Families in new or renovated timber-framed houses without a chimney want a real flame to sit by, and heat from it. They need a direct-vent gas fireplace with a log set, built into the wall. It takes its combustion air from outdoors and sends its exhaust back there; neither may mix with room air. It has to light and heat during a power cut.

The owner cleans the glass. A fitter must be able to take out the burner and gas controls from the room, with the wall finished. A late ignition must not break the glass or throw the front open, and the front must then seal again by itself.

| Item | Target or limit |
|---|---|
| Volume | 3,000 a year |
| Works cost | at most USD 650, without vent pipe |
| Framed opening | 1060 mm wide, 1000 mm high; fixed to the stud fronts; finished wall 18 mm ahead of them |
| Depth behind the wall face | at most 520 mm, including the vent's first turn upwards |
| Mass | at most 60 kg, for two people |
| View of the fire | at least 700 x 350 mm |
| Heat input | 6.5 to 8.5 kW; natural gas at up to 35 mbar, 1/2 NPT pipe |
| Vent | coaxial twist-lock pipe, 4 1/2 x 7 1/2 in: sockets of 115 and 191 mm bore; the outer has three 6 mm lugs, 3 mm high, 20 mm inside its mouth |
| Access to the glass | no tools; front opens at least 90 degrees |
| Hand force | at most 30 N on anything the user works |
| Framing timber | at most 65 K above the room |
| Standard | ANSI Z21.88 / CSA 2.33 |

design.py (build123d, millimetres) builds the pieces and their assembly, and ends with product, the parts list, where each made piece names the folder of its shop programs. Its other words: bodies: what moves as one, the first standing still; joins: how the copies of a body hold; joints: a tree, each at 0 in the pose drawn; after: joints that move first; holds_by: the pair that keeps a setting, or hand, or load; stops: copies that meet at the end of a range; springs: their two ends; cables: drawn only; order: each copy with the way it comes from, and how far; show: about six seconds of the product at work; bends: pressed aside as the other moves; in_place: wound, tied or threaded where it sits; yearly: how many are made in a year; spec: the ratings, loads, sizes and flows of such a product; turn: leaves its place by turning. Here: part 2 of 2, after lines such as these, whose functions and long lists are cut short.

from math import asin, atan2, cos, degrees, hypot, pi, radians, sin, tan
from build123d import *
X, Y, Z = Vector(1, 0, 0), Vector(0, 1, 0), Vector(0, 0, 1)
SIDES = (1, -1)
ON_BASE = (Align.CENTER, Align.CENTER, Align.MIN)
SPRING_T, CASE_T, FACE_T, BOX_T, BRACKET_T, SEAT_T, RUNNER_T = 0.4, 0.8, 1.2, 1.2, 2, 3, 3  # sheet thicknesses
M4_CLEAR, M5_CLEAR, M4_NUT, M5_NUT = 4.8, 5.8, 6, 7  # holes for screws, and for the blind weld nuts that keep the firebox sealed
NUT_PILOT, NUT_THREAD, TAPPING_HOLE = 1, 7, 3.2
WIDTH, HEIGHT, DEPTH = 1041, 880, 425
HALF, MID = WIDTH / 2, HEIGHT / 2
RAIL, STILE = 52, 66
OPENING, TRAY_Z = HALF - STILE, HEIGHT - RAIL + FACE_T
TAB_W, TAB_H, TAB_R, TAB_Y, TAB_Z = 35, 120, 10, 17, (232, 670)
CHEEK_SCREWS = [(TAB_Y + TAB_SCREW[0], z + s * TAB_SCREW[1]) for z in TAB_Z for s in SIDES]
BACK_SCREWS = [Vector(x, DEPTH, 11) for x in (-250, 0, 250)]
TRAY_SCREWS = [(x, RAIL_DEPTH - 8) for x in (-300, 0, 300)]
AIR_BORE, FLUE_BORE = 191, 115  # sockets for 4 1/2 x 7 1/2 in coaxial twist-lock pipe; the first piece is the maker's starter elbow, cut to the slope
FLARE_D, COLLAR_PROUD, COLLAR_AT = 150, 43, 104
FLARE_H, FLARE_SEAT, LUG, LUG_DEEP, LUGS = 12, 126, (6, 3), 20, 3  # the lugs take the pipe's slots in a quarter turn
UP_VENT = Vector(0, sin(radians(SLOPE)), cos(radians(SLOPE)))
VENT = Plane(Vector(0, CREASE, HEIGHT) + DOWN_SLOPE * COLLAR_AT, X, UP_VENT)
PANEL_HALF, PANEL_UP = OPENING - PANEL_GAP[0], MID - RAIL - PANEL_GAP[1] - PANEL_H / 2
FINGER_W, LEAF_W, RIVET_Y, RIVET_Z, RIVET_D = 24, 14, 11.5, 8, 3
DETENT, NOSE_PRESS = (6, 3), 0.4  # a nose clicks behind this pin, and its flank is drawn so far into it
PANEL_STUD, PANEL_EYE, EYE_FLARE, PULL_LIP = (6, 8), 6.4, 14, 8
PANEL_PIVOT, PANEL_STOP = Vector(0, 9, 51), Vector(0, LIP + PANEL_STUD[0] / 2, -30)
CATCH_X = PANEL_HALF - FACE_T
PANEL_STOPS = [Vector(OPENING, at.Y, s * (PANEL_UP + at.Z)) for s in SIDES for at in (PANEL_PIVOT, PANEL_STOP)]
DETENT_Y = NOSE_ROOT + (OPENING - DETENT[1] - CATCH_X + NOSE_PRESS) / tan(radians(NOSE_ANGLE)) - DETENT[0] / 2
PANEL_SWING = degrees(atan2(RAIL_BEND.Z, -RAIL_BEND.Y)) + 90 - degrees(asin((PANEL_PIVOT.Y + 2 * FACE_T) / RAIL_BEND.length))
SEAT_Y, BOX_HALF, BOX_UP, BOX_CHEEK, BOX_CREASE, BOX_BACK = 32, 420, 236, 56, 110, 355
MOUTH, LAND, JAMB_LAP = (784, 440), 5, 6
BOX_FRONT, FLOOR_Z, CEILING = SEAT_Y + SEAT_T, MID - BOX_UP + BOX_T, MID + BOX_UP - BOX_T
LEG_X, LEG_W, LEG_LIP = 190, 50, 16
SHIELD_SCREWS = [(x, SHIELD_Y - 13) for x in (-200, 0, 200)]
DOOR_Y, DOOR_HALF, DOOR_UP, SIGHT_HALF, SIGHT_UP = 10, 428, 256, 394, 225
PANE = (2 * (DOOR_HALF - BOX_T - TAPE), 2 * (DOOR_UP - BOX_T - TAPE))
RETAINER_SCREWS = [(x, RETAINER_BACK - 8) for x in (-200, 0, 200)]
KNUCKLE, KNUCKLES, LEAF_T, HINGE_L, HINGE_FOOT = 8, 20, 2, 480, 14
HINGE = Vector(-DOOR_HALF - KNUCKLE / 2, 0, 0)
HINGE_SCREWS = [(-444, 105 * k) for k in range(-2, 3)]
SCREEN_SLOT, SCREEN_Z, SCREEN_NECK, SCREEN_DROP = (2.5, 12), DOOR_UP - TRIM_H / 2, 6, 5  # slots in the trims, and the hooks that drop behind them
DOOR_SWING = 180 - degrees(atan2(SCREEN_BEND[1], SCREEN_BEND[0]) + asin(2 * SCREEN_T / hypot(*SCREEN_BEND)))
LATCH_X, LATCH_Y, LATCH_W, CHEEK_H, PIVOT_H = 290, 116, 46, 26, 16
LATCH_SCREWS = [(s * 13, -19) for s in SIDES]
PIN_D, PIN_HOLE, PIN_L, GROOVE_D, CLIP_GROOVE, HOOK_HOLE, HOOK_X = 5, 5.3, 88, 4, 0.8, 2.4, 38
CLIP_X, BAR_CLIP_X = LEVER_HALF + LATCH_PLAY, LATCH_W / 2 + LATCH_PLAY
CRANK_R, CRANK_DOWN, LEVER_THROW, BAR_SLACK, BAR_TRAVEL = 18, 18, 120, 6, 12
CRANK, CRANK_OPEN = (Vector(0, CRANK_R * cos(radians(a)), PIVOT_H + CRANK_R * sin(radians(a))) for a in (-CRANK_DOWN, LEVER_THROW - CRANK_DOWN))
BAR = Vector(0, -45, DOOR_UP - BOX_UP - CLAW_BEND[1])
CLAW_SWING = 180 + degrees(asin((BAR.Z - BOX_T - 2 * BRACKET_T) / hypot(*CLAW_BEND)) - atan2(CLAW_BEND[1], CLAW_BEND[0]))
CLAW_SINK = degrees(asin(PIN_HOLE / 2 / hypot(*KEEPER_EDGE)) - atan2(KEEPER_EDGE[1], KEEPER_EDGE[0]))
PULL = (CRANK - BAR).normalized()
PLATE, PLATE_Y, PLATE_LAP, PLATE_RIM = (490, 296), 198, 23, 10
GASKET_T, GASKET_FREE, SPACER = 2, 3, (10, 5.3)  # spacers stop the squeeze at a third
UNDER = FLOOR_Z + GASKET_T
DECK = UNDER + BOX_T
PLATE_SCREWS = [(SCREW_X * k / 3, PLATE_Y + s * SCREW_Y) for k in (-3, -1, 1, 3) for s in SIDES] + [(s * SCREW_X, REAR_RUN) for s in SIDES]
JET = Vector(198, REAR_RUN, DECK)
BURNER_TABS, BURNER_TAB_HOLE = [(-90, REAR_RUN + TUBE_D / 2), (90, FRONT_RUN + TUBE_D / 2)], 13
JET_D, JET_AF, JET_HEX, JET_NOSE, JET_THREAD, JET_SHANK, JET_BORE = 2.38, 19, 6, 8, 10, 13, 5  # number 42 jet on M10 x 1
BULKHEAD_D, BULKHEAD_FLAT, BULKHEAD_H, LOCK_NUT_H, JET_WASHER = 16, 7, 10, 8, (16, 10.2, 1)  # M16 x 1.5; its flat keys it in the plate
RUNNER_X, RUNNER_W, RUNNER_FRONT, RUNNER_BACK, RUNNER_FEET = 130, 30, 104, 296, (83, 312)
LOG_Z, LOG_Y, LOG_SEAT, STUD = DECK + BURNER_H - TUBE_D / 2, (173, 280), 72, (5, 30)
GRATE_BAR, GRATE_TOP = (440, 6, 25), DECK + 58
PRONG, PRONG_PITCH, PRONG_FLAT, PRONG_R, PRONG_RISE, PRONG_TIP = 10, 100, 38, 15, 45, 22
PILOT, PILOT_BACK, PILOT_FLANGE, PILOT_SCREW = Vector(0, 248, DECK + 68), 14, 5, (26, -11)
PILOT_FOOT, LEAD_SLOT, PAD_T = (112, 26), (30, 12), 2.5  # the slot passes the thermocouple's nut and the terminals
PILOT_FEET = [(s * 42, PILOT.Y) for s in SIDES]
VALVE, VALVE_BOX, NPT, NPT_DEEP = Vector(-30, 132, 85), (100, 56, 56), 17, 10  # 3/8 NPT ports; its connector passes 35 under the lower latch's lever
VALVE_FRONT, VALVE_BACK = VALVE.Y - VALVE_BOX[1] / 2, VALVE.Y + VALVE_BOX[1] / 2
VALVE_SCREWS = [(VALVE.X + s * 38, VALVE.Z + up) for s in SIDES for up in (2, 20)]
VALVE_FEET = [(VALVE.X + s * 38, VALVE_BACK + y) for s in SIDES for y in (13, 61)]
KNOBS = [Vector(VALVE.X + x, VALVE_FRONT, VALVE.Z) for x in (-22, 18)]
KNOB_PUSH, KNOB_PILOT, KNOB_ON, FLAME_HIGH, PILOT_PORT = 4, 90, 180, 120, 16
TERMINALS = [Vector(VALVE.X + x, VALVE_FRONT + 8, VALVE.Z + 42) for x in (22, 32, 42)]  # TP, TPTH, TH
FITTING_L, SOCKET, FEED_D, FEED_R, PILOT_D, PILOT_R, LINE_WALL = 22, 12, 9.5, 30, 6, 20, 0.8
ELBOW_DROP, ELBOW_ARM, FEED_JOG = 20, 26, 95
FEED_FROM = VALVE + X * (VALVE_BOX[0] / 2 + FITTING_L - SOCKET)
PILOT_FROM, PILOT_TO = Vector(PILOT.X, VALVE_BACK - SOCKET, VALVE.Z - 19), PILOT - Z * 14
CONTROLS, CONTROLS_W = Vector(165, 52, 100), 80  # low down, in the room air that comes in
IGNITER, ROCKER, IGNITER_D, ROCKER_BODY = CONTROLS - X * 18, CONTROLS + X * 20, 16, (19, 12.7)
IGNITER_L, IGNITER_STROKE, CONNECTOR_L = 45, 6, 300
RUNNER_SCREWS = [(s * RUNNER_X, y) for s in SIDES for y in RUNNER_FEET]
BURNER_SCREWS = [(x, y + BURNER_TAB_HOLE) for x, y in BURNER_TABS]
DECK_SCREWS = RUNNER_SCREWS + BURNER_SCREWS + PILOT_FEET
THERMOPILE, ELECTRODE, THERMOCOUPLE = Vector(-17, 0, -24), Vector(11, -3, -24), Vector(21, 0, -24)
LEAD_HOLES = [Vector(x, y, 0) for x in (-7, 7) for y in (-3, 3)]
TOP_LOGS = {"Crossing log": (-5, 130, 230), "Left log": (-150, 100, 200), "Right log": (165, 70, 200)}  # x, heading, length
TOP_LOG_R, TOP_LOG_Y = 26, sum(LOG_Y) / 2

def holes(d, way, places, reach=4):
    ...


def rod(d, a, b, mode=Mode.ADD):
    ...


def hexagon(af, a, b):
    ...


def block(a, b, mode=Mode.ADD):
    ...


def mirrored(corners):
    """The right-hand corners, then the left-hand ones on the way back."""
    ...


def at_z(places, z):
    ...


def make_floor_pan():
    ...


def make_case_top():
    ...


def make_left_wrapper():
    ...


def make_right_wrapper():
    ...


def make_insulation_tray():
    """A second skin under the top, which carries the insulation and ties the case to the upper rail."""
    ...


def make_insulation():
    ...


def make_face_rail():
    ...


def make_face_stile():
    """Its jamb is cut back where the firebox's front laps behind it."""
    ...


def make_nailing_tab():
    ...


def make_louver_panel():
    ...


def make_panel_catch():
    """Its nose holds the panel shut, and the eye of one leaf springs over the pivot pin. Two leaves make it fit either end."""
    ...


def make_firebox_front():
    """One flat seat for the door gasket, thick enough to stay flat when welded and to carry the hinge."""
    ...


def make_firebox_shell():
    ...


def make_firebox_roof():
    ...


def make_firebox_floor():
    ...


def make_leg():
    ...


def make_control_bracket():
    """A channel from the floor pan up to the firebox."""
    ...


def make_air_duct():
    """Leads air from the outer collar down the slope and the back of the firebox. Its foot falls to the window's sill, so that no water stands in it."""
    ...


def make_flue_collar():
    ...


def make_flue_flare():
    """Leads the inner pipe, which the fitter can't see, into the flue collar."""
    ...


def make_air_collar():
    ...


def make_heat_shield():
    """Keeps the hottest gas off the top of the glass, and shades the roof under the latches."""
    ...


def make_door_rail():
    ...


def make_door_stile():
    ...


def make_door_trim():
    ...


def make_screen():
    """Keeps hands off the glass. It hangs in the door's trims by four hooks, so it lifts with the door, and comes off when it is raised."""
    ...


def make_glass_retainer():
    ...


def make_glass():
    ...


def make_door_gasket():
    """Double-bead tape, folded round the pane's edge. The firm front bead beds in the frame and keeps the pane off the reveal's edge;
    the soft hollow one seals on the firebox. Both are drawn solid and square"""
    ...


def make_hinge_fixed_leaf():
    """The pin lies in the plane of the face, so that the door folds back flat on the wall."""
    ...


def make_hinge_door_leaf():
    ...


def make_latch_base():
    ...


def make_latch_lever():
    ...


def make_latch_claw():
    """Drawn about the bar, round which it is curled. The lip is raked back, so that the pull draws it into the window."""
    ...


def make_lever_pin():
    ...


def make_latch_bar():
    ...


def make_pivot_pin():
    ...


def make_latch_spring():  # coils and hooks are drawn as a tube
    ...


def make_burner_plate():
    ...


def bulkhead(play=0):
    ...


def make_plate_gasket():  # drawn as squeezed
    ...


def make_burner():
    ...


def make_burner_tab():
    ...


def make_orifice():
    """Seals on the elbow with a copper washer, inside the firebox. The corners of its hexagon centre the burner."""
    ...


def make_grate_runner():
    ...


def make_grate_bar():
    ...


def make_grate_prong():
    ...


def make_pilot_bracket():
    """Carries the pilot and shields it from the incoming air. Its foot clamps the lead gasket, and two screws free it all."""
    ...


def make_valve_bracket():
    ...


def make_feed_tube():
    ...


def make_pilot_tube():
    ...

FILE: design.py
# Bought units

def make_gas_valve():
    """The knob's hollow plug is fed from its end: at pilot it opens the pilot alone, at on the burner too. Safety magnet, regulator and operator are left undrawn"""
    half, inlet, sump = X * (VALVE_BOX[0] / 2), VALVE - X * 37, KNOBS[0] + Y * 46
    gallery = Vector(KNOBS[0].X, VALVE_FRONT + PILOT_PORT + KNOB_PUSH / 2, PILOT_FROM.Z)
    with BuildPart() as part:
        with Locations(VALVE):
            Box(*VALVE_BOX)
        fillet(part.edges().filter_by(Axis.Y), 6)
        block(tuple(TERMINALS[0] - Vector(5, 6, 16)), tuple(TERMINALS[2] + Vector(5, 6, -6)))
        for tab in TERMINALS:
            block(tuple(tab - Vector(0.4, 3, 7)), tuple(tab + Vector(0.4, 3, 0)))
        holes(NPT, X, [VALVE - half, VALVE + half], NPT_DEEP)
        rod(16.1, KNOBS[0], sump + Y * 5, Mode.SUBTRACT)
        rod(16.1, KNOBS[1], KNOBS[1] + Y * 14, Mode.SUBTRACT)
        rod(PILOT_D, PILOT_FROM, PILOT_FROM + Y * SOCKET, Mode.SUBTRACT)
        for d, way in ((8, [inlet - Y * 5, (inlet.X, sump.Y + 5, sump.Z)]), (7.5, [(inlet.X, sump.Y, sump.Z), sump]), (8, [(sump.X, VALVE.Y, VALVE.Z), VALVE + half]),
                       (7, [gallery - Z * 3, (gallery.X, gallery.Y, VALVE.Z)]), (4, [gallery, (PILOT.X + 2, gallery.Y, gallery.Z)]), (3, [(PILOT.X, gallery.Y, gallery.Z), PILOT_FROM])):
            rod(d, *way, Mode.SUBTRACT)
        holes(5, Y, [(x, VALVE_BACK, z) for x, z in VALVE_SCREWS], 9)
    return part.part


def knob(stem):
    rod(28, Y * 0, -Y * 10)
    block((-4, -22, -13), (4, -10, 13))
    rod(16, Y * 0, Y * stem)

def make_gas_knob():
    main, pilot = Y * (VALVE_BOX[1] / 2 + KNOB_PUSH), Y * (PILOT_PORT + KNOB_PUSH)
    with BuildPart() as part:
        knob(42)
        rod(9, pilot - Y * 3, Y * 42, Mode.SUBTRACT)
        for d, at, way in ((7.5, main, -X), (3, pilot, -X), (3, pilot, Z)):
            rod(d, at, at + way * 9, Mode.SUBTRACT)
    return part.part


def make_flame_knob():
    with BuildPart() as part:
        knob(14)
    return part.part


def make_tube_fitting():
    with BuildPart() as part:
        rod(NPT, -Z * NPT_DEEP, Z * 0)
        hexagon(19, Z * 0, Z * 7)
        hexagon(16, Z * 7, Z * FITTING_L)
        holes(FEED_D - 2 * LINE_WALL, Z, [Z * 0], FITTING_L)
        holes(FEED_D, Z, [Z * FITTING_L], SOCKET)
    return part.part


def make_elbow():
    inlet, top = -Z * ELBOW_DROP, Z * (BOX_T + BULKHEAD_H)
    with BuildPart() as part:
        block((-11, -11, -ELBOW_DROP - 9), (11, 11, 0))
        hexagon(15, inlet - X * 11, inlet - X * ELBOW_ARM)
        with BuildSketch():
            bulkhead()
        extrude(amount=top.Z)
        rod(JET_THREAD, top, top - Z * (JET_SHANK + 1), Mode.SUBTRACT)
        rod(8, Z * 0, inlet - Z * 4.5, Mode.SUBTRACT)
        rod(7, inlet, inlet - X * ELBOW_ARM, Mode.SUBTRACT)
        holes(FEED_D, X, [inlet - X * ELBOW_ARM], SOCKET)
    return part.part


def make_gas_connector():
    with BuildPart() as part:
        with BuildSketch(Plane.XZ):
            ribs = [(6.5 if k % 2 else 5.2, z) for k, z in enumerate(range(24, CONNECTOR_L - 20, 4))]
            Polygon((3.9, 0), (FEED_D / 2, 0), (FEED_D / 2, 24), *ribs, (5.2, CONNECTOR_L - 20), (3.9, CONNECTOR_L - 20), align=None)
        revolve(axis=Axis.Z)
        hexagon(27, Z * (CONNECTOR_L - 20), Z * CONNECTOR_L)
        holes(21.3, Z, [Z * CONNECTOR_L], 14)  # 1/2 NPT for the supply pipe
        holes(7.8, Z, [Z * CONNECTOR_L], 21)
    return part.part


def make_pilot():
    with BuildPart() as part:
        block((-32, -9, -2), (32, PILOT_BACK, 0))
        block((-32, PILOT_BACK - PILOT_FLANGE, -18), (32, PILOT_BACK, 0))
        for foot, d, tip in ((THERMOPILE, 9, 80), (ELECTRODE, 6, 54), (ELECTRODE, 1.6, 66), (THERMOCOUPLE, 6, 50), (THERMOCOUPLE, 3, 72)):
            rod(d, foot, foot + Z * tip)
        hexagon(11, -Z * 26, -Z * 2)
        rod(8, Z * 0, Z * 40)
        with Locations(Z * 40):
            Cone(7.5, 3, 8, align=ON_BASE)
        holes(PILOT_D, Z, [-Z * 26], SOCKET)
        rod(3, -Z * 26, Z * 44.5, Mode.SUBTRACT)
        rod(2.5, (-8, 0, 43), (8, 0, 43), Mode.SUBTRACT)
        rod(2.4, (0, 0, 43), (0, -8, 43), Mode.SUBTRACT)
        holes(4, Y, [(s * PILOT_SCREW[0], PILOT_BACK, PILOT_SCREW[1]) for s in SIDES], PILOT_FLANGE)
    return part.part


def make_lead_gasket():  # drawn without the slits through which it is slipped over tube and leads
    with BuildPart() as part:
        Box(*PILOT_FOOT, PAD_T, align=ON_BASE)
        holes(SPACER[0], Z, [(x - PILOT.X, 0, 0) for x, _ in PILOT_FEET])
        holes(PILOT_D, Z, [Z * 0])
        holes(2, Z, LEAD_HOLES)
    return part.part


def make_igniter():
    with BuildPart() as part:
        rod(22, -Y * 3, Y * 0)
        rod(IGNITER_D, Y * 0, Y * 14)
        rod(13.5, Y * 14, Y * (IGNITER_L - 8))
        rod(3, Y * 14, Y * IGNITER_L)
        rod(12.2, -Y * 3, Y * (6 + IGNITER_STROKE), Mode.SUBTRACT)
    return part.part


def make_igniter_button():
    with BuildPart() as part:
        rod(12, -Y * 16, Y * 6)
        fillet(part.edges().filter_by(GeomType.CIRCLE).sort_by(Axis.Y)[0], 2)
    return part.part


# Ceramic-fibre logs

def trunk(x0, x1, wide, high, seed):
    """A crooked log along x with ridged bark, lying flat on z = 0."""
    sections = []
    for k in range(7):
        girth, lean = 0.93 + 0.07 * sin(2.3 * k + seed), 0.05 * wide * sin(1.4 * k + 2 * seed)
        ring = [(2 * pi * j / 20 + 0.1 * sin(k + seed), girth * (0.95 + 0.05 * (-1) ** j * cos(0.9 * j + 0.7 * k + seed))) for j in range(20)]
        points = [(x0 + (x1 - x0) * k / 6, lean + wide * f * cos(a), high * (0.72 + f * sin(a))) for a, f in ring]
        sections.append(Face(Wire([Edge.make_spline([Vector(p) for p in points], periodic=True, parameters=list(range(21)))])))
    loft(sections)
    block((x0 - 1, -2 * wide, -high), (x1 + 1, 2 * wide, 0), Mode.SUBTRACT)


def top_log_place(name):
    x, heading, _ = TOP_LOGS[name]
    return Pos(x, TOP_LOG_Y, LOG_Z + LOG_SEAT) * Rot(0, 0, heading)


def peg_places(name):
    return [X * ((y - TOP_LOG_Y) / sin(radians(TOP_LOGS[name][1]))) for y in LOG_Y]


def bed_log(row, *shape):
    """A log on the grate's pins, with a notch and a peg for each log that crosses it."""
    home = Pos(0, LOG_Y[row], LOG_Z).inverse()
    trunk(*shape)
    holes(STUD[0] + 4, Z, [X * s * RUNNER_X for s in SIDES], STUD[1])
    for name in TOP_LOGS:
        with Locations(home * top_log_place(name) * Pos(peg_places(name)[row])):
            Box(200, 2 * TOP_LOG_R + 6, 80, align=ON_BASE, mode=Mode.SUBTRACT)
            Cylinder(3, 30)


def make_front_log():
    with BuildPart() as part:
        bed_log(0, -188, 212, 35, 56, 1)
    return part.part


def make_rear_log():
    with BuildPart() as part:
        bed_log(1, -225, 235, 41, 68, 2)
        block((-42, -60, 0), (42, PILOT.Y + PILOT_BACK - LOG_Y[1], 55), Mode.SUBTRACT)  # room for the pilot
    return part.part


def top_log(name, seed):
    with BuildPart() as part:
        trunk(-TOP_LOGS[name][2] / 2, TOP_LOGS[name][2] / 2, TOP_LOG_R, 30, seed)
        holes(10, Z, peg_places(name), 18)
    return part.part


def make_crossing_log():
    return top_log("Crossing log", 3)


def make_left_log():
    return top_log("Left log", 4)


def make_right_log():
    return top_log("Right log", 5)


def make_base_log():
    with BuildPart() as part:
        trunk(-130, 130, 20, 27, 6)
    return part.part


# Standard parts

def make_screw(d=4, length=6):
    head_d, head_h = {4: (8, 3.1), 5: (9.5, 3.7)}[d]
    with BuildPart() as part:
        Cylinder(head_d / 2, head_h, align=ON_BASE)
        fillet(part.edges().filter_by(GeomType.CIRCLE).sort_by(Axis.Z)[-1], 0.45 * head_h)
        rod(d, Z * 0, -Z * length)
        chamfer(part.edges().filter_by(GeomType.CIRCLE).sort_by(Axis.Z)[0], 0.12 * d)
    return part.part


def make_tapping_screw():
    with BuildPart() as part:
        Cylinder(4, 3.4, align=ON_BASE)
        fillet(part.edges().filter_by(GeomType.CIRCLE).sort_by(Axis.Z)[-1], 1.5)
        rod(4.2, Z * 0, -Z * 6.1)
        with Locations(facing(-Z * 6.1, -Z)):
            Cone(2.1, 0.4, 3.4, align=ON_BASE)
    return part.part


def make_blind_nut(d=4):
    """A ring under its flange is welded to the sheet at z = 0."""
    hole = {4: M4_NUT, 5: M5_NUT}[d]
    with BuildPart() as part:
        rod(hole - 0.3, -Z * NUT_PILOT, Z * 0)
        rod(hole + 4, Z * 0, Z * 2)
        rod(hole + 1, Z * 0, Z * 10)
        rod(d, -Z * NUT_PILOT, Z * (NUT_THREAD + 1.5), Mode.SUBTRACT)
    return part.part


def make_rivet():
    grip = FACE_T + SPRING_T
    with BuildPart() as part:
        rod(RIVET_D, Z * 0, -Z * grip)
        with Locations(Plane.XY, Plane(-Z * grip, z_dir=-Z)):
            Cone(2.6, 1.2, 1.8, align=ON_BASE)
    return part.part


def make_clip():
    with BuildPart() as part:
        with BuildSketch():
            Circle(4.5)
            Circle(GROOVE_D / 2, mode=Mode.SUBTRACT)
            Rectangle(5, 3.3, align=(Align.MIN, Align.CENTER), mode=Mode.SUBTRACT)
        extrude(amount=0.7)
    return part.part


def make_washer(size):
    with BuildPart() as part:
        Cylinder(size[0] / 2, size[2], align=ON_BASE)
        holes(size[1], Z, [Z * 0])
    return part.part


def make_stud(size=STUD):
    with BuildPart() as part:
        rod(size[0], Z * 0, Z * size[1])
    return part.part


def make_lock_nut():
    with BuildPart() as part:
        hexagon(24, Z * 0, Z * LOCK_NUT_H)
        holes(BULKHEAD_D, Z, [Z * 0], LOCK_NUT_H)
    return part.part


def make_rocker():
    with BuildPart() as part:
        block((-10.5, -7.5, 0), (10.5, 7.5, 2))
        with BuildSketch(Plane.XZ):
            Polygon((-8.3, 2), (8.3, 2), (8.3, 5.1), (-8.3, 3.1), align=None)
        extrude(amount=5, both=True)
        Box(*ROCKER_BODY, 11, align=(Align.CENTER, Align.CENTER, Align.MAX))
        with BuildSketch(Plane.XZ):
            Polygon(*mirrored([(ROCKER_BODY[0] / 2 + 0.6, -BOX_T), (ROCKER_BODY[0] / 2, -6)]), align=None)  # snap wings
        extrude(amount=3, both=True)
        with Locations([(s * 3.5, 0, -14) for s in SIDES]):
            Box(0.8, 4.8, 6.2)
    return part.part


def facing(at, way):
    return Plane(Vector(at), z_dir=way).location


CENTRE = Pos(0, 0, MID)
TWICE = [CENTRE, CENTRE * Rot(0, 180, 0)]

PANELS = [half * Pos(0, 0, PANEL_UP) for half in TWICE]
PANEL_ENDS = [panel * Rot(0, turn, 0) * Pos(CATCH_X, 0, 0) for panel in PANELS for turn in (0, 180)]
LATCHES = [half * Pos(s * LATCH_X, LATCH_Y, BOX_UP) for half in TWICE for s in SIDES]
PIVOT = Z * PIVOT_H
CLIPS = [(PIVOT, -1, CLIP_X), *((at, s, x) for at, x in ((CRANK, CLIP_X), (BAR, BAR_CLIP_X)) for s in SIDES)]

if __name__ == "__main__":
    rail, stile, tab, panel, catch, rivet = make_face_rail(), make_face_stile(), make_nailing_tab(), make_louver_panel(), make_panel_catch(), make_rivet()
    door_rail, door_stile, trim, retainer, leg = make_door_rail(), make_door_stile(), make_door_trim(), make_glass_retainer(), make_leg()
    base, lever, pin, bar, pivot, spring, clip = make_latch_base(), make_latch_lever(), make_lever_pin(), make_latch_bar(), make_pivot_pin(), make_latch_spring(), make_clip()
    runner, prong, log_pin, burner_tab, fitting = make_grate_runner(), make_grate_prong(), make_stud(), make_burner_tab(), make_tube_fitting()
    m4x6, m4x10, m5x8, m5x10, m4_nut, m5_nut = make_screw(4, 6), make_screw(4, 10), make_screw(5, 8), make_screw(5, 10), make_blind_nut(4), make_blind_nut(5)
    claw, tapping, lock_nut, lug = make_latch_claw(), make_tapping_screw(), make_lock_nut(), make_stud(LUG)

    spacer, stop, detent, mouth = make_washer((*SPACER, GASKET_T)), make_stud(PANEL_STUD), make_stud(DETENT), VENT.offset(COLLAR_PROUD).location
    assembly = Compound(children=[
        Pos() * make_floor_pan(),  # Floor pan-1
        Pos() * make_left_wrapper(),  # Left wrapper-1
        Pos() * make_right_wrapper(),  # Right wrapper-1
        Pos() * make_case_top(),  # Case top-1
        Pos() * make_insulation_tray(),  # Insulation tray-1
        Pos() * make_insulation(),  # Insulation-1
        *[place * rail for place in TWICE],  # Face rail
        *[place * stile for place in TWICE],  # Face stile
        *[place * facing(at, -X) * stop for place in TWICE for at in PANEL_STOPS],  # Panel stop
        *[place * facing((OPENING, DETENT_Y, s * PANEL_UP), -X) * detent for place in TWICE for s in SIDES],  # Panel detent
        *[Pos(s * HALF, TAB_Y, z) * Rot(0, 90 - s * 90, 0) * tab for s in SIDES for z in TAB_Z],  # Nailing tab
        *[facing((s * (HALF + FACE_T), *at), X * s) * tapping for s in SIDES for at in CHEEK_SCREWS],  # Case screw
        *[facing(at + Y * CASE_T * (at.X >= 0), Y) * tapping for at in BACK_SCREWS],  # Case screw
        *[facing(at, -Z) * tapping for at in at_z(TRAY_SCREWS, HEIGHT - RAIL)],  # Case screw
        *[place * panel for place in PANELS],  # Louver panel
        *[end * catch for end in PANEL_ENDS],  # Panel catch
        *[end * facing((FACE_T, RIVET_Y, s * RIVET_Z), X) * rivet for end in PANEL_ENDS for s in SIDES],  # Rivet
        Pos() * make_firebox_front(),  # Firebox front-1
        Pos() * make_firebox_shell(),  # Firebox shell-1
        Pos() * make_firebox_roof(),  # Firebox roof-1
        Pos() * make_firebox_floor(),  # Firebox floor-1
        *[Pos(s * LEG_X, BOX_BACK + LAND / 2, 0) * leg for s in SIDES],  # Leg
        Pos(CONTROLS.X, 0, 0) * make_control_bracket(),  # Control bracket-1
        Pos() * make_air_duct(),  # Air duct-1
        mouth * Pos(0, 0, -FLARE_H) * make_flue_collar(),  # Flue collar-1
        mouth * Pos(0, 0, -FLARE_H) * make_flue_flare(),  # Flue flare-1
        mouth * make_air_collar(),  # Air collar-1
        *[mouth * Rot(0, 0, 360 * k / LUGS) * facing((0, -AIR_BORE / 2, -LUG_DEEP), Y) * lug for k in range(LUGS)],  # Collar lug
        Pos() * make_heat_shield(),  # Heat shield-1
        *[facing(at, -Z) * m4x6 for at in at_z(SHIELD_SCREWS, CEILING - BOX_T)],  # Shield screw
        *[Pos(at) * m4_nut for at in at_z(SHIELD_SCREWS, CEILING + BOX_T)],  # Shield nut
        *[place * door_rail for place in TWICE],  # Door rail
        *[place * door_stile for place in TWICE],  # Door stile
        *[place * trim for place in TWICE],  # Door trim
        *[place * retainer for place in TWICE],  # Glass retainer
        *[place * Pos(at) * m4x6 for place in TWICE for at in at_z(RETAINER_SCREWS, DOOR_UP)],  # Retainer screw
        *[place * facing(at, -Z) * m4_nut for place in TWICE for at in at_z(RETAINER_SCREWS, DOOR_UP - 2 * BOX_T)],  # Retainer nut
        CENTRE * make_glass(),  # Glass-1
        CENTRE * make_door_gasket(),  # Door gasket-1
        CENTRE * make_screen(),  # Screen-1
        CENTRE * make_hinge_fixed_leaf(),  # Hinge fixed leaf-1
        CENTRE * make_hinge_door_leaf(),  # Hinge door leaf-1
        *[facing((x, SEAT_Y - LEAF_T, MID + z), -Y) * m4x10 for x, z in HINGE_SCREWS],  # Hinge screw
        *[facing((x, BOX_FRONT, MID + z), Y) * m4_nut for x, z in HINGE_SCREWS],  # Hinge nut
        *[latch * base for latch in LATCHES],  # Latch base
        *[latch * lever for latch in LATCHES],  # Latch lever
        *[latch * facing(PIVOT, X) * pivot for latch in LATCHES],  # Pivot pin
        *[latch * Plane(CRANK, PULL, X).location * pin for latch in LATCHES],  # Lever pin
        *[latch * Plane(BAR, PULL, X).location * bar for latch in LATCHES],  # Latch bar
        *[latch * Pos(BAR) * claw for latch in LATCHES],  # Latch claw
        *[latch * facing(BAR + PULL * PIN_D / 2 + X * s * HOOK_X, PULL) * spring for latch in LATCHES for s in SIDES],  # Latch spring
        *[latch * Plane(at + X * s * (x + 0.05), -Z, X * s).location * clip for latch in LATCHES for at, s, x in CLIPS],  # Clip
        *[latch * Pos(at) * m4x6 for latch in LATCHES for at in at_z(LATCH_SCREWS, BOX_T)],  # Latch screw
        *[latch * facing(at, -Z) * m4_nut for latch in LATCHES for at in at_z(LATCH_SCREWS, -BOX_T)],  # Latch nut
        Pos() * make_plate_gasket(),  # Plate gasket-1
        Pos() * make_burner_plate(),  # Burner plate-1
        *[Pos(at) * m5x10 for at in at_z(PLATE_SCREWS, DECK) + at_z(PILOT_FEET, DECK + GASKET_T + BRACKET_T)],  # Plate screw
        *[Pos(at) * spacer for at in at_z(PLATE_SCREWS, FLOOR_Z) + at_z(PILOT_FEET, DECK)],  # Plate spacer
        *[facing(at, -Z) * m5_nut for at in at_z(PLATE_SCREWS, FLOOR_Z - BOX_T)],  # Plate nut
        *[facing(at, -Z) * m5_nut for at in at_z(DECK_SCREWS, UNDER)],  # Deck nut
        *[Pos(at) * m5_nut for at in at_z(VALVE_FEET, DECK)],  # Bracket nut
        Pos() * make_burner(),  # Burner-1
        *[Pos(at) * burner_tab for at in at_z(BURNER_TABS, DECK)],  # Burner tab
        *[Pos(at) * m5x8 for at in at_z(BURNER_SCREWS, DECK + BRACKET_T)],  # Burner screw
        Pos(JET + Z * (BULKHEAD_H + JET_WASHER[2])) * make_orifice(),  # Orifice-1
        Pos(JET + Z * BULKHEAD_H) * make_washer(JET_WASHER),  # Jet washer-1
        Pos(JET) * lock_nut,  # Elbow nut-1
        Pos(JET - Z * BOX_T) * make_elbow(),  # Elbow-1
        *[Pos(s * RUNNER_X, 0, 0) * runner for s in SIDES],  # Grate runner
        Pos(0, RUNNER_FRONT, GRATE_TOP) * make_grate_bar(),  # Grate bar-1
        *[Pos(k * PRONG_PITCH, RUNNER_FRONT + 4, GRATE_TOP + PRONG / 2) * prong for k in range(-2, 3)],  # Grate prong
        *[Pos(s * RUNNER_X, y, LOG_Z - RUNNER_T) * log_pin for s in SIDES for y in LOG_Y],  # Log pin
        *[Pos(at) * m5x10 for at in at_z(RUNNER_SCREWS, DECK + RUNNER_T)],  # Grate screw
        Pos() * make_pilot_bracket(),  # Pilot bracket-1
        Pos(VALVE.X, 0, 0) * make_valve_bracket(),  # Valve bracket-1
        *[facing(at, -Z) * m5x8 for at in at_z(VALVE_FEET, UNDER - BRACKET_T)],  # Bracket screw
        Pos(PILOT) * make_pilot(),  # Pilot-1
        *[facing(PILOT + Vector(s * PILOT_SCREW[0], PILOT_BACK + BRACKET_T, PILOT_SCREW[1]), Y) * m4x6 for s in SIDES],  # Pilot screw
        Pos(PILOT.X, PILOT.Y, DECK) * make_lead_gasket(),  # Lead gasket-1
        Pos() * make_gas_valve(),  # Gas valve-1
        Pos(KNOBS[0] - Y * KNOB_PUSH) * make_gas_knob(),  # Gas knob-1
        Pos(KNOBS[1]) * make_flame_knob(),  # Flame knob-1
        *[facing((x, VALVE_BACK + BRACKET_T, z), Y) * m5x10 for x, z in VALVE_SCREWS],  # Valve screw
        *[facing(VALVE + X * s * VALVE_BOX[0] / 2, X * s) * fitting for s in SIDES],  # Tube fitting
        Pos() * make_feed_tube(),  # Feed tube-1
        Pos() * make_pilot_tube(),  # Pilot tube-1
        facing(2 * VALVE - FEED_FROM, -X) * make_gas_connector(),  # Gas connector-1
        Pos(IGNITER) * make_igniter(),  # Igniter-1
        Pos(IGNITER) * make_igniter_button(),  # Igniter button-1
        facing(IGNITER + Y * BOX_T, Y) * lock_nut,  # Igniter nut-1
        Plane(ROCKER, X, -Y).location * make_rocker(),  # Burner switch-1
        Pos(0, LOG_Y[0], LOG_Z) * make_front_log(),  # Front log-1
        Pos(0, LOG_Y[1], LOG_Z) * make_rear_log(),  # Rear log-1
        top_log_place("Crossing log") * make_crossing_log(),  # Crossing log-1
        top_log_place("Left log") * make_left_log(),  # Left log-1
        top_log_place("Right log") * make_right_log(),  # Right log-1
        Pos(-PRONG_PITCH, 86, GRATE_TOP + PRONG) * make_base_log(),  # Base log-1
    ])


def copies(name, *numbers):
    """copies("Leg", 2): Leg-1 and Leg-2; copies("Clip", 4, 5): Clip-4 to Clip-5."""
    return [f"{name}-{k}" for k in range(numbers[0] if numbers[1:] else 1, numbers[-1] + 1)]


def made(material, finish, *names, **words):
    return {name: {"folder": name.lower().replace(" ", "_"), "material": material, "finish": finish, **words} for name in names}


def bought(what, *names, **words):
    return {name: {"bought": what, **words} for name in names}


def thread(male, d, pitch, a, b):
    return {"male": male, "d": d, "pitch": pitch, "from": list(a), "to": list(b)}


def put(names, way, travel):
    return {"put": [names] if isinstance(names, str) else names, "from": list(way), "travel": travel}


def lead(names, *moves):
    return {"put": [names] if isinstance(names, str) else names, "path": [list(move) for move in moves]}


def studded(sheet):
    """The group in which a sheet gets its nuts or pins."""
    return {"group": sheet, "steps": [{"put": [sheet]}, *(put(names, way, 20) for names, way in STUDDED[sheet])]}


def cable(d, finish, *points):
    return {"d": d, "finish": finish, "through": [["case", list(at), list(way)] for at, way in points]}


def pilot_lead(foot, hole):
    return (PILOT + foot, -Z), (Vector(PILOT.X, PILOT.Y, DECK + 8) + LEAD_HOLES[hole], -Z), (Vector(PILOT.X, PILOT.Y, UNDER - 6) + LEAD_HOLES[hole], -Z)


def latch_parts(k):
    """The copies, joints, stops, springs and assembly steps of latch k."""
    place = LATCHES[k - 1]
    at = lambda v: (place * Pos(v)).position
    way = lambda v: at(v) - at(Vector())
    base, lever, pivot, crank, bar, claw = (f"{name}-{k}" for name in ("Latch base", "Latch lever", "Pivot pin", "Lever pin", "Latch bar", "Latch claw"))
    springs, screws, clips, keeper = copies("Latch spring", 2 * k - 1, 2 * k), copies("Latch screw", 2 * k - 1, 2 * k), copies("Clip", 5 * k - 4, 5 * k), f"Door rail-{(k + 1) // 2}"
    arm, slide, swing = f"lever {k}", f"bar {k}", f"claw {k}"
    slack = {f"{slide}.slide": BAR_SLACK}
    return {
        "bodies": {arm: [lever, crank, *clips[1:3], *springs], slide: [bar, *clips[3:]], swing: [claw]},
        # the lever moves the bar through the springs, and the bar rolls with their hooks; here the bar is a joint that moves first
        "joints": [{"name": slide, "type": "turn-slide", "on": "case", "moves": slide, "at": list(at(BAR)), "axis": [0, -1, 0], "about": list(X),
                    "range": {"slide": [0, BAR_TRAVEL], "turn": [-5, 5]}, "after": slack, "holds_by": "load"},
                   {"name": arm, "type": "hinge", "on": "case", "moves": arm, "at": list(at(PIVOT)), "axis": list(way(X)), "range": [0, LEVER_THROW], "after": slack},
                   {"name": swing, "type": "hinge", "on": slide, "moves": swing, "at": list(at(BAR)), "axis": list(way(-X)), "range": [-CLAW_SINK, CLAW_SWING], "after": slack, "holds_by": [claw, keeper]}],
        "stops": [{"joint": f"{slide}.slide", "at": 0, "between": [claw, keeper]}, {"joint": f"{slide}.slide", "at": BAR_TRAVEL, "between": [bar, base]},
                  {"joint": arm, "at": 0, "between": [crank, base]}, {"joint": arm, "at": LEVER_THROW, "between": [crank, base]},
                  {"joint": swing, "at": -CLAW_SINK, "between": [claw, keeper]}, {"joint": swing, "at": CLAW_SWING, "between": [claw, base]}],
        "springs": [{"copy": name, "from": [slide, list(at(BAR + PULL * PIN_D / 2 + X * s * HOOK_X))], "to": [arm, list(at(CRANK - PULL * PIN_D / 2 + X * s * HOOK_X))]} for name, s in zip(springs, SIDES)],
        "order": [{"group": f"latch {k}", "steps": [{"put": [base]}, put([lever, claw], way(Z), 40), put([pivot, crank, bar], way(X), 70), put(clips, way(Z), 30), put(springs, way(Z), 30)]},
                  lead(f"@latch {k}", -Y * 3, way(Z * 10), Y * 8, way(Z * 18), -Y * 200), put(screws, way(Z), 40)],
    }


latches = [latch_parts(k) for k in range(1, 5)]
of_latches = lambda word: [item for latch in latches for item in latch[word]]
SLACK = {joint: end for k in range(1, 5) for joint, end in ((f"bar {k}.slide", BAR_SLACK), (f"lever {k}", LEVER_THROW))}
UNHOOKED = {f"claw {k}": CLAW_SWING if k <= 2 else 90 for k in range(1, 5)}  # the upper claws lie back, the lower ones hang
LIGHTING = {"gas knob.turn": KNOB_PILOT, "gas knob.slide": -KNOB_PUSH}
CHARCOAL, ZINC, STEEL, BLACK = "dark grey paint", "zinc steel", "stainless steel", "blackened steel"
VALVE_NAME, HINGE_NAME = "millivolt gas valve, natural gas, 3/8 NPT, hi-lo", "offset continuous hinge 480 x 2"
DOOR_FRAME = [*copies("Door rail", 2), *copies("Door stile", 2), *copies("Door trim", 2)]
PANEL_PARTS = {name: [f"Louver panel-{k}", *copies("Panel catch", 2 * k - 1, 2 * k), *copies("Rivet", 4 * k - 3, 4 * k)] for k, name in ((1, "upper panel"), (2, "lower panel"))}
WRAPPERS = ("Left wrapper-1", "Right wrapper-1")
STUDDED = {
    "Firebox front-1": [(copies("Hinge nut", 5), Y)], "Firebox roof-1": [(copies("Shield nut", 3), Z), (copies("Latch nut", 4), -Z)],
    "Firebox floor-1": [(copies("Latch nut", 5, 8), Z), (copies("Plate nut", 10), -Z)], "Burner plate-1": [(copies("Deck nut", 8), -Z), (copies("Bracket nut", 4), Z)],
    "Glass retainer-1": [(copies("Retainer nut", 3), -Z)], "Glass retainer-2": [(copies("Retainer nut", 4, 6), Z)],
    "Face stile-1": [(copies("Panel stop", 4) + copies("Panel detent", 2), -X)], "Face stile-2": [(copies("Panel stop", 5, 8) + copies("Panel detent", 3, 4), X)],
    "Air collar-1": [(copies("Collar lug", LUGS), UP_VENT)],
}

WELDS = [
    # seam welds, gas-tight
    *[("Firebox front-1", f"Firebox {n}-1") for n in ("shell", "roof", "floor")], ("Firebox shell-1", "Firebox roof-1"), ("Firebox shell-1", "Firebox floor-1"),
    ("Flue flare-1", "Flue collar-1"), ("Flue collar-1", "Firebox roof-1"), ("Air duct-1", "Firebox roof-1"), ("Air duct-1", "Firebox shell-1"), ("Air collar-1", "Air duct-1"),
    # MIG stitches
    *[(f"{n} rail-{j}", f"{n} stile-{k}") for n in ("Face", "Door") for j in (1, 2) for k in (1, 2)], *zip(copies("Door trim", 2), copies("Door rail", 2)),
    *[(n, "Grate bar-1") for n in copies("Grate runner", 2) + copies("Grate prong", 5)], *[(n, "Burner-1") for n in copies("Burner tab", 2)],
    *[(n, "Firebox front-1") for n in copies("Face stile", 2)], ("Hinge door leaf-1", "Door stile-2"),
    # projection and stud welds
    *[(name, sheet) for sheet, sets in STUDDED.items() for names, _ in sets for name in names],
    # spot welds
    *[(n, m) for n in (*copies("Leg", 2), "Control bracket-1") for m in ("Firebox floor-1", "Floor pan-1")],
    ("Face rail-2", "Floor pan-1"), WRAPPERS, *[(n, half) for half in WRAPPERS for n in ("Case top-1", "Insulation tray-1")],
]

product = {
    "name": "Direct-vent gas fireplace with log set",
    "yearly": 3000,
    # it stands on the floor by itself; the studs to which its tabs are screwed, the vent pipe and the supply pipe belong to the house
    "pieces": {
        **made("galvanised steel DX51D", ZINC, "Floor pan", "Left wrapper", "Right wrapper", "Case top", "Insulation tray", "Nailing tab", "Leg", "Valve bracket", "Control bracket",
               "Air duct", "Air collar"),
        **made("steel DC01", CHARCOAL, "Face rail", "Face stile", "Louver panel", "Firebox front", "Firebox shell", "Firebox roof", "Firebox floor", "Heat shield",
               "Door rail", "Door stile", "Door trim", "Screen", "Glass retainer", "Burner plate", "Pilot bracket"),
        **made("steel DC01", ZINC, "Latch base", "Latch lever", "Latch claw"),
        **made("cold-heading steel C10C", ZINC, "Lever pin", "Latch bar", "Pivot pin"),
        **made("mild steel S235", CHARCOAL, "Grate runner", "Grate bar", "Grate prong"),
        **made("stainless steel 304", STEEL, "Flue collar", "Flue flare", "Burner", "Burner tab"),
        **made("stainless spring steel 301", STEEL, "Panel catch", flexible=True), **made("stainless spring steel 301", STEEL, "Latch spring"),
        **made("aluminium 3003-H14", "aluminium", "Feed tube", "Pilot tube"),
        **made("brass C360", "brass", "Orifice", threads=[thread(True, JET_THREAD, 1, -Z * 2, -Z * JET_SHANK)]),
        **bought("ISO7045 M4x6", "Shield screw", "Retainer screw", "Latch screw", "Pilot screw", finish=BLACK), **bought("ISO7045 M4x10", "Hinge screw", finish=BLACK),
        **bought("ISO7045 M5x8", "Burner screw", "Bracket screw", finish=BLACK), **bought("ISO7045 M5x10", "Plate screw", "Grate screw", "Valve screw", finish=BLACK),

        **bought("blind weld nut M4", "Shield nut", "Retainer nut", "Latch nut", "Hinge nut", material="mild steel", finish=CHARCOAL, grams=2.9,
                 threads=[thread(False, 4, 0.7, -Z * NUT_PILOT, Z * NUT_THREAD)]),
        **bought("blind weld nut M5", "Plate nut", "Deck nut", "Bracket nut", material="mild steel", finish=CHARCOAL, grams=3.4,
                 threads=[thread(False, 5, 0.8, -Z * NUT_PILOT, Z * NUT_THREAD)]),
        **bought("spacer 10 x 5.3 x 2", "Plate spacer", material=STEEL, finish=STEEL, grams=0.9), **bought("ISO4035 M16x1.5", "Igniter nut", "Elbow nut"),
        **bought("RIVET 3x1.6", "Rivet"), **bought("DIN6799 4", "Clip"), **bought("TAPPING 4.2x9.5", "Case screw", finish=ZINC),
        **bought("copper sealing washer DIN 7603 A 10 x 16 x 1", "Jet washer", material="copper", finish="copper", grams=1.1),
        **bought("stainless weld pin 6 x 3", "Collar lug", material="stainless steel", finish=STEEL, grams=0.7),
        **bought("plain weld pin 6 x 3", "Panel detent", material="mild steel", finish=CHARCOAL, grams=0.7),
        **bought("STUD M5x30", "Log pin"), **bought("plain weld pin 6 x 8", "Panel stop", material="mild steel", finish=CHARCOAL, grams=1.8),
        **bought("SWITCH rocker", "Burner switch"),  # with gold contacts for millivolts; its rocker is drawn fixed
        **bought("mineral wool blanket 50", "Insulation", material="mineral wool", finish="#c9b97a felt", grams=370),
        **bought(f"toughened glass {PANE[0]:.0f} x {PANE[1]:.0f} x 5", "Glass", material="glass", finish="clear", grams=5370),
        **bought("glass-fibre channel gasket with bead", "Door gasket", material="glass-fibre felt", finish="black felt", grams=180),
        **bought(f"glass-fibre gasket tape {PLATE_LAP} x {GASKET_FREE}, 550 C", "Plate gasket", material="glass-fibre felt", finish="black felt", grams=55),
        **bought(f"slit glass-fibre pad {PILOT_FOOT[0]} x {PILOT_FOOT[1]} x {PAD_T}, 550 C", "Lead gasket", material="glass-fibre felt", finish="black felt", grams=4),
        **bought(HINGE_NAME, "Hinge fixed leaf", material="steel", finish=CHARCOAL, grams=420), **bought(HINGE_NAME, "Hinge door leaf", material="steel", finish=CHARCOAL, grams=220),
        **bought(VALVE_NAME, "Gas valve", material="aluminium", finish="aluminium", grams=520,
                 threads=[*(thread(False, NPT, 1.411, VALVE + X * s * VALVE_BOX[0] / 2, VALVE + X * s * (VALVE_BOX[0] / 2 - NPT_DEEP)) for s in SIDES),
                          *(thread(False, 5, 0.8, (x, VALVE_BACK, z), (x, VALVE_BACK - 9, z)) for x, z in VALVE_SCREWS)]),
        **bought(VALVE_NAME, "Gas knob", "Flame knob", finish="black plastic", grams=15),
        **bought("compression fitting 3/8 NPT x 3/8 tube", "Tube fitting", material="brass", finish="brass", grams=50, threads=[thread(True, NPT, 1.411, Z * 0, -Z * NPT_DEEP)]),
        **bought("bulkhead jet holder elbow M16x1.5, for an M10x1 jet and 3/8 tube", "Elbow", material="brass", finish="brass", grams=125,
                 threads=[thread(True, BULKHEAD_D, 1.5, Z * 0, Z * (BOX_T + BULKHEAD_H)), thread(False, JET_THREAD, 1, *(Z * (BOX_T + BULKHEAD_H - deep) for deep in (0, JET_SHANK + 1)))]),
        **bought("corrugated gas connector 3/8 x 300, 1/2 NPT", "Gas connector", material="stainless steel", finish=STEEL, grams=130),
        **bought("pilot burner with thermocouple, 750 mV thermopile and electrode", "Pilot", material="stainless steel", finish=STEEL, grams=110,
                 threads=[thread(False, 4, 0.7, *((s * PILOT_SCREW[0], PILOT_BACK - deep, PILOT_SCREW[1]) for deep in (0, PILOT_FLANGE))) for s in SIDES]),
        **bought("push-button piezo igniter M16", "Igniter", finish="black plastic", grams=25, threads=[thread(True, IGNITER_D, 1.5, Y * 0, Y * 14)]),
        **bought("push-button piezo igniter M16", "Igniter button", finish="#c0281e plastic", grams=3),
        **{name: {"bought": f"ceramic-fibre {name.lower()}", "material": "ceramic fibre", "finish": "#6b543f paint", "grams": grams}
           for name, grams in (("Front log", 770), ("Rear log", 1040), ("Crossing log", 165), ("Left log", 140), ("Right log", 140), ("Base log", 135))},
    },
    "bodies": {
        "case": ["Floor pan-1"],
        "door": [*DOOR_FRAME, "Screen-1", *copies("Glass retainer", 2), *copies("Retainer screw", 6), *copies("Retainer nut", 6), "Glass-1", "Door gasket-1", "Hinge door leaf-1"],
        **PANEL_PARTS, **{body: names for latch in latches for body, names in latch["bodies"].items()},
        "gas knob": ["Gas knob-1"], "flame knob": ["Flame knob-1"], "igniter": ["Igniter button-1"],
    },
    "joins": [
        *[[*pair, "weld"] for pair in WELDS],
        ["Insulation-1", "Insulation tray-1", "rests"],
        *[["Screen-1", name, "rests"] for name in copies("Door trim", 2)],
        *[[f"Log pin-{k}", f"Grate runner-{(k + 1) // 2}", "press"] for k in range(1, 5)],
        ["Feed tube-1", "Tube fitting-1", "crimp"], ["Feed tube-1", "Elbow-1", "crimp"], ["Gas connector-1", "Tube fitting-2", "crimp"],
        ["Pilot tube-1", "Gas valve-1", "crimp"], ["Pilot tube-1", "Pilot-1", "crimp"], ["Burner switch-1", "Control bracket-1", "snap"],
        *[[log, runner, "rests"] for log in ("Front log-1", "Rear log-1") for runner in copies("Grate runner", 2)],
        *[[f"{log}-1", bed, "rests"] for log in TOP_LOGS for bed in ("Front log-1", "Rear log-1")], *[["Base log-1", prong, "rests"] for prong in copies("Grate prong", 3)],
    ],
    "joints": [
        *[{"name": name, "type": "hinge", "on": "case", "moves": name, "at": list((place * Pos(PANEL_PIVOT)).position), "axis": [-s, 0, 0], "range": [0, PANEL_SWING],
           "holds_by": held} for name, place, s, held in zip(PANEL_PARTS, PANELS, SIDES, ("hand", ["Panel catch-3", "Panel detent-3"]))],  # the upper flap falls shut, the lower one lies open
        *of_latches("joints"),
        {"name": "door", "type": "hinge", "on": "case", "moves": "door", "at": list(HINGE + Z * MID), "axis": [0, 0, -1], "range": [0, DOOR_SWING], "after": {**SLACK, **UNHOOKED}},
        {"name": "gas knob", "type": "turn-slide", "on": "case", "moves": "gas knob", "at": list(KNOBS[0]), "axis": [0, -1, 0],
         "range": {"turn": [0, KNOB_ON], "slide": [-KNOB_PUSH, 0]}, "holds_by": ["Gas knob-1", "Gas valve-1"]},  # off, pilot, on; held in to light
        {"name": "flame knob", "type": "hinge", "on": "case", "moves": "flame knob", "at": list(KNOBS[1]), "axis": [0, -1, 0],
         "range": [0, FLAME_HIGH], "holds_by": ["Flame knob-1", "Gas valve-1"]},
        {"name": "igniter", "type": "slide", "on": "case", "moves": "igniter", "at": list(IGNITER), "axis": [0, 1, 0], "range": [0, IGNITER_STROKE]},
    ],
    "stops": [
        *of_latches("stops"), {"joint": "door", "at": 0, "between": ["Door gasket-1", "Firebox front-1"]},
        {"joint": "door", "at": DOOR_SWING, "between": ["Screen-1", "Face stile-2"]},  # with the screen off, the whole door folds back on the wall, which is flush with the face
        *[{"joint": name, "at": end, "between": [parts[0], other]} for k, (name, parts) in enumerate(PANEL_PARTS.items(), 1)
          for end, other in ((0, f"Panel stop-{2 * k}"), (PANEL_SWING, f"Face rail-{k}"))],
    ],
    "springs": of_latches("springs"),
    "bends": [[catch, f"Panel detent-{k}"] for catch, k in zip(copies("Panel catch", 4), (1, 4, 3, 2))],
    "cables": [
        cable(2, "copper", *pilot_lead(THERMOCOUPLE, 3), ((12, VALVE_BACK + 40, PILOT_FROM.Z + 4), -Y), ((12, VALVE_BACK, PILOT_FROM.Z + 4), -Y)),
        *[cable(2, colour, *pilot_lead(THERMOPILE + Y * y, k), ((-7, PILOT.Y - 25, 184 - 4 * k), -Y), ((30 + 4 * k, VALVE_BACK + 10, VALVE.Z + 66), -Y),
                 (TERMINALS[k] + Z * 10, -Z), (TERMINALS[k], -Z))
          for k, (colour, y) in enumerate((("red plastic", -2), ("white plastic", 2)))],
        cable(2, "black rubber", *pilot_lead(ELECTRODE, 2), ((FEED_JOG - 20, PILOT.Y - 20, IGNITER.Z + 20), X), (IGNITER + Y * (IGNITER_L + 20), -Y), (IGNITER + Y * IGNITER_L, -Y)),
        *[cable(2, "#6a4020 plastic", (ROCKER + Vector(s * 3.5, 17, 0), Y), ((FEED_JOG, 112 + 2 * s, VALVE.Z + 50), -X), (tab + Vector(0, 2, 9), -Z), (tab + Y * 2, -Z)) for s, tab in zip(SIDES, TERMINALS[1:])],
    ],
    "order": [
        {"put": ["Floor pan-1"]},
        *map(studded, STUDDED),
        {"group": "firebox", "steps": [{"put": ["@Firebox floor-1"]}, put("Firebox shell-1", Z, 50), put("@Firebox roof-1", Z, 220), put("@Firebox front-1", -Y, 50),
                                       put("Flue collar-1", UP_VENT, 50), put("Flue flare-1", UP_VENT, 30),
                                       # the firebox is painted inside and out here, with the threads and the lands of the later welds masked
                                       put("Air duct-1", UP_VENT, 600), put("@Air collar-1", UP_VENT, 300), put([*copies("Leg", 2), "Control bracket-1"], -Z, 30)]},
        put("@firebox", Z, 50),
        {"group": "face", "steps": [{"put": ["Face rail-2"]}, put("@Face stile-1", Z, 30), put("@Face stile-2", Z, 30), put("Face rail-1", Z, 30)]},
        put("@face", -Y, 80),
        # the face and its welds are painted here. The case is spot welded on the bench, open at the front and below, and is then screwed on
        {"group": "shell", "steps": [{"put": ["Case top-1"]}, put("Left wrapper-1", Y, 460), put("Right wrapper-1", Y, 460), lead("Insulation tray-1", -Z * 30, -Y * 250),
                                     put("Insulation-1", -Y, 250)]},
        put("@shell", UP_VENT, 750),
        *[step for s, k in zip(SIDES, (1, 3)) for step in (put(copies("Nailing tab", k, k + 1), X * s, 30), put(copies("Case screw", 2 * k - 1, 2 * k + 2), X * s, 30))],
        put(copies("Case screw", 9, 11), Y, 30), put(copies("Case screw", 12, 14), -Z, 30),
        lead("Heat shield-1", -Z * 40, -Y * 150), put(copies("Shield screw", 3), -Z, 30),
        {"group": "grate", "steps": [{"put": ["Grate bar-1"]}, put(copies("Grate runner", 2), Y, 60), put(copies("Grate prong", 5), Z, 40), put(copies("Log pin", 4), -Z, 40)]},
        {"group": "burner", "steps": [{"put": ["Burner-1"]}, put(copies("Burner tab", 2), -Z, 110)]},
        {"group": "gas train", "steps": [{"put": ["Gas valve-1", "Gas knob-1", "Flame knob-1"]}, put("Tube fitting-1", X, 20), put("Tube fitting-2", -X, 20),
                                         put("Pilot tube-1", Y, 30), put("Feed tube-1", X, 30), put("Elbow-1", X, 30)]},
        {"group": "module", "steps": [
            {"put": ["@Burner plate-1"]}, put("Lead gasket-1", Z, 20), put(copies("Plate spacer", 11, 12), Z, 20), put("Pilot bracket-1", Z, 20), put(copies("Plate screw", 11, 12), Z, 80),
            put("Valve bracket-1", -Z, 20), put(copies("Bracket screw", 4), -Z, 30), put("Pilot-1", Z, 50), put(copies("Pilot screw", 2), Y, 20),
            put("@gas train", -Z, 200), put(copies("Valve screw", 4), Y, 20), put("Elbow nut-1", Z, 30), put("Jet washer-1", Z, 30), put("Orifice-1", Z, 30),
            put("@grate", Z, 130), put(copies("Grate screw", 4), Z, 30), put("@burner", Z, 130), put(copies("Burner screw", 2), Z, 30)]},
        lead("Plate gasket-1", Z * 30, -Y * 400), lead(copies("Plate spacer", 10), Z * 30, -Y * 400), lead("@module", Z * 168, -Y * 400), lead(copies("Plate screw", 10), Z * 220, -Y * 400),
        lead("Gas connector-1", -X * 20, -Y * 200), put(["Igniter-1", "Igniter button-1"], -Y, 110), lead("Igniter nut-1", Y * 50, -X * 70, -Y * 150), put("Burner switch-1", -Y, 80),
        *[lead(f"{log}-1", Z * 65, -Y * 400) for log in ("Rear log", "Front log", *TOP_LOGS, "Base log")],
        {"group": "pane", "steps": [{"put": ["Glass-1"]}, {"put": ["Door gasket-1"], "in_place": "wound"}]},
        {"group": "door", "steps": [{"put": ["Door rail-1"]}, put(copies("Door stile", 2), -Y, 30), put("Door rail-2", -Z, 40), put(copies("Door trim", 2), -Y, 30),
                                    put(["Hinge door leaf-1", "Hinge fixed leaf-1"], -X, 40), lead("@pane", Y * 16, X * 900),
                                    put("@Glass retainer-1", Y, 50), put("@Glass retainer-2", Y, 50), put(copies("Retainer screw", 3), Z, 20), put(copies("Retainer screw", 4, 6), -Z, 20)]},
        put("@door", -Y, 100), put(copies("Hinge screw", 5), -Y, 50),
        *of_latches("order"),
        *[step for (name, (panel, first, second, *rivets)), out in zip(PANEL_PARTS.items(), (X, -X)) for step in (
            {"group": name, "steps": [{"put": [panel]}, put(first, -out, 30), put(second, out, 30), put(rivets[:2], out, 20), put(rivets[2:], -out, 20)]}, put(f"@{name}", -Y, 60))],
        lead("Screen-1", Z * (SCREEN_DROP + 0.5), -Y * 200),
    ],
    "spec": {
        "size": [WIDTH + 2 * TAB_W, 461, 909], "grams": 56000, "hot": {"Burner-1": 400, "Pilot-1": 400, **dict.fromkeys(copies("Burner tab", 2), 300)},
        "flows": [{"of": "natural gas", "bar": 0.035, "in": list(2 * VALVE - FEED_FROM), "out": list(FEED_FROM), "open": {"gas knob.turn": KNOB_ON}, "shut": LIGHTING, "bore": 6},
                  {"of": "natural gas", "bar": 0.035, "in": list(2 * VALVE - FEED_FROM), "out": list(PILOT_FROM), "open": LIGHTING, "shut": {"gas knob.turn": 0}, "bore": 1.5},
                  {"of": "natural gas", "bar": 0.009, "in": list(FEED_FROM + X * 5), "out": list(JET + Z * BULKHEAD_H), "bore": JET_D}],
    },
    "show": [
        {"move": dict.fromkeys(PANEL_PARTS, PANEL_SWING), "seconds": 0.7}, {"move": SLACK, "seconds": 0.3}, {"move": UNHOOKED, "seconds": 0.3},
        {"move": {"door": 100}, "seconds": 1.1}, {"move": {"door": 0}, "seconds": 0.9}, {"move": dict.fromkeys(UNHOOKED, 0), "seconds": 0.3}, {"move": dict.fromkeys(SLACK, 0), "seconds": 0.3},
        {"move": {"upper panel": 0, **LIGHTING}, "seconds": 0.4}, {"move": {"igniter": IGNITER_STROKE}, "seconds": 0.2},
        {"move": {"igniter": 0, "gas knob.slide": 0}, "seconds": 0.2}, {"move": {"gas knob.turn": KNOB_ON, "flame knob": FLAME_HIGH}, "seconds": 0.4},
        {"light": True, "seconds": 0.6}, {"move": {"lower panel": 0}, "seconds": 0.5},
    ],
}
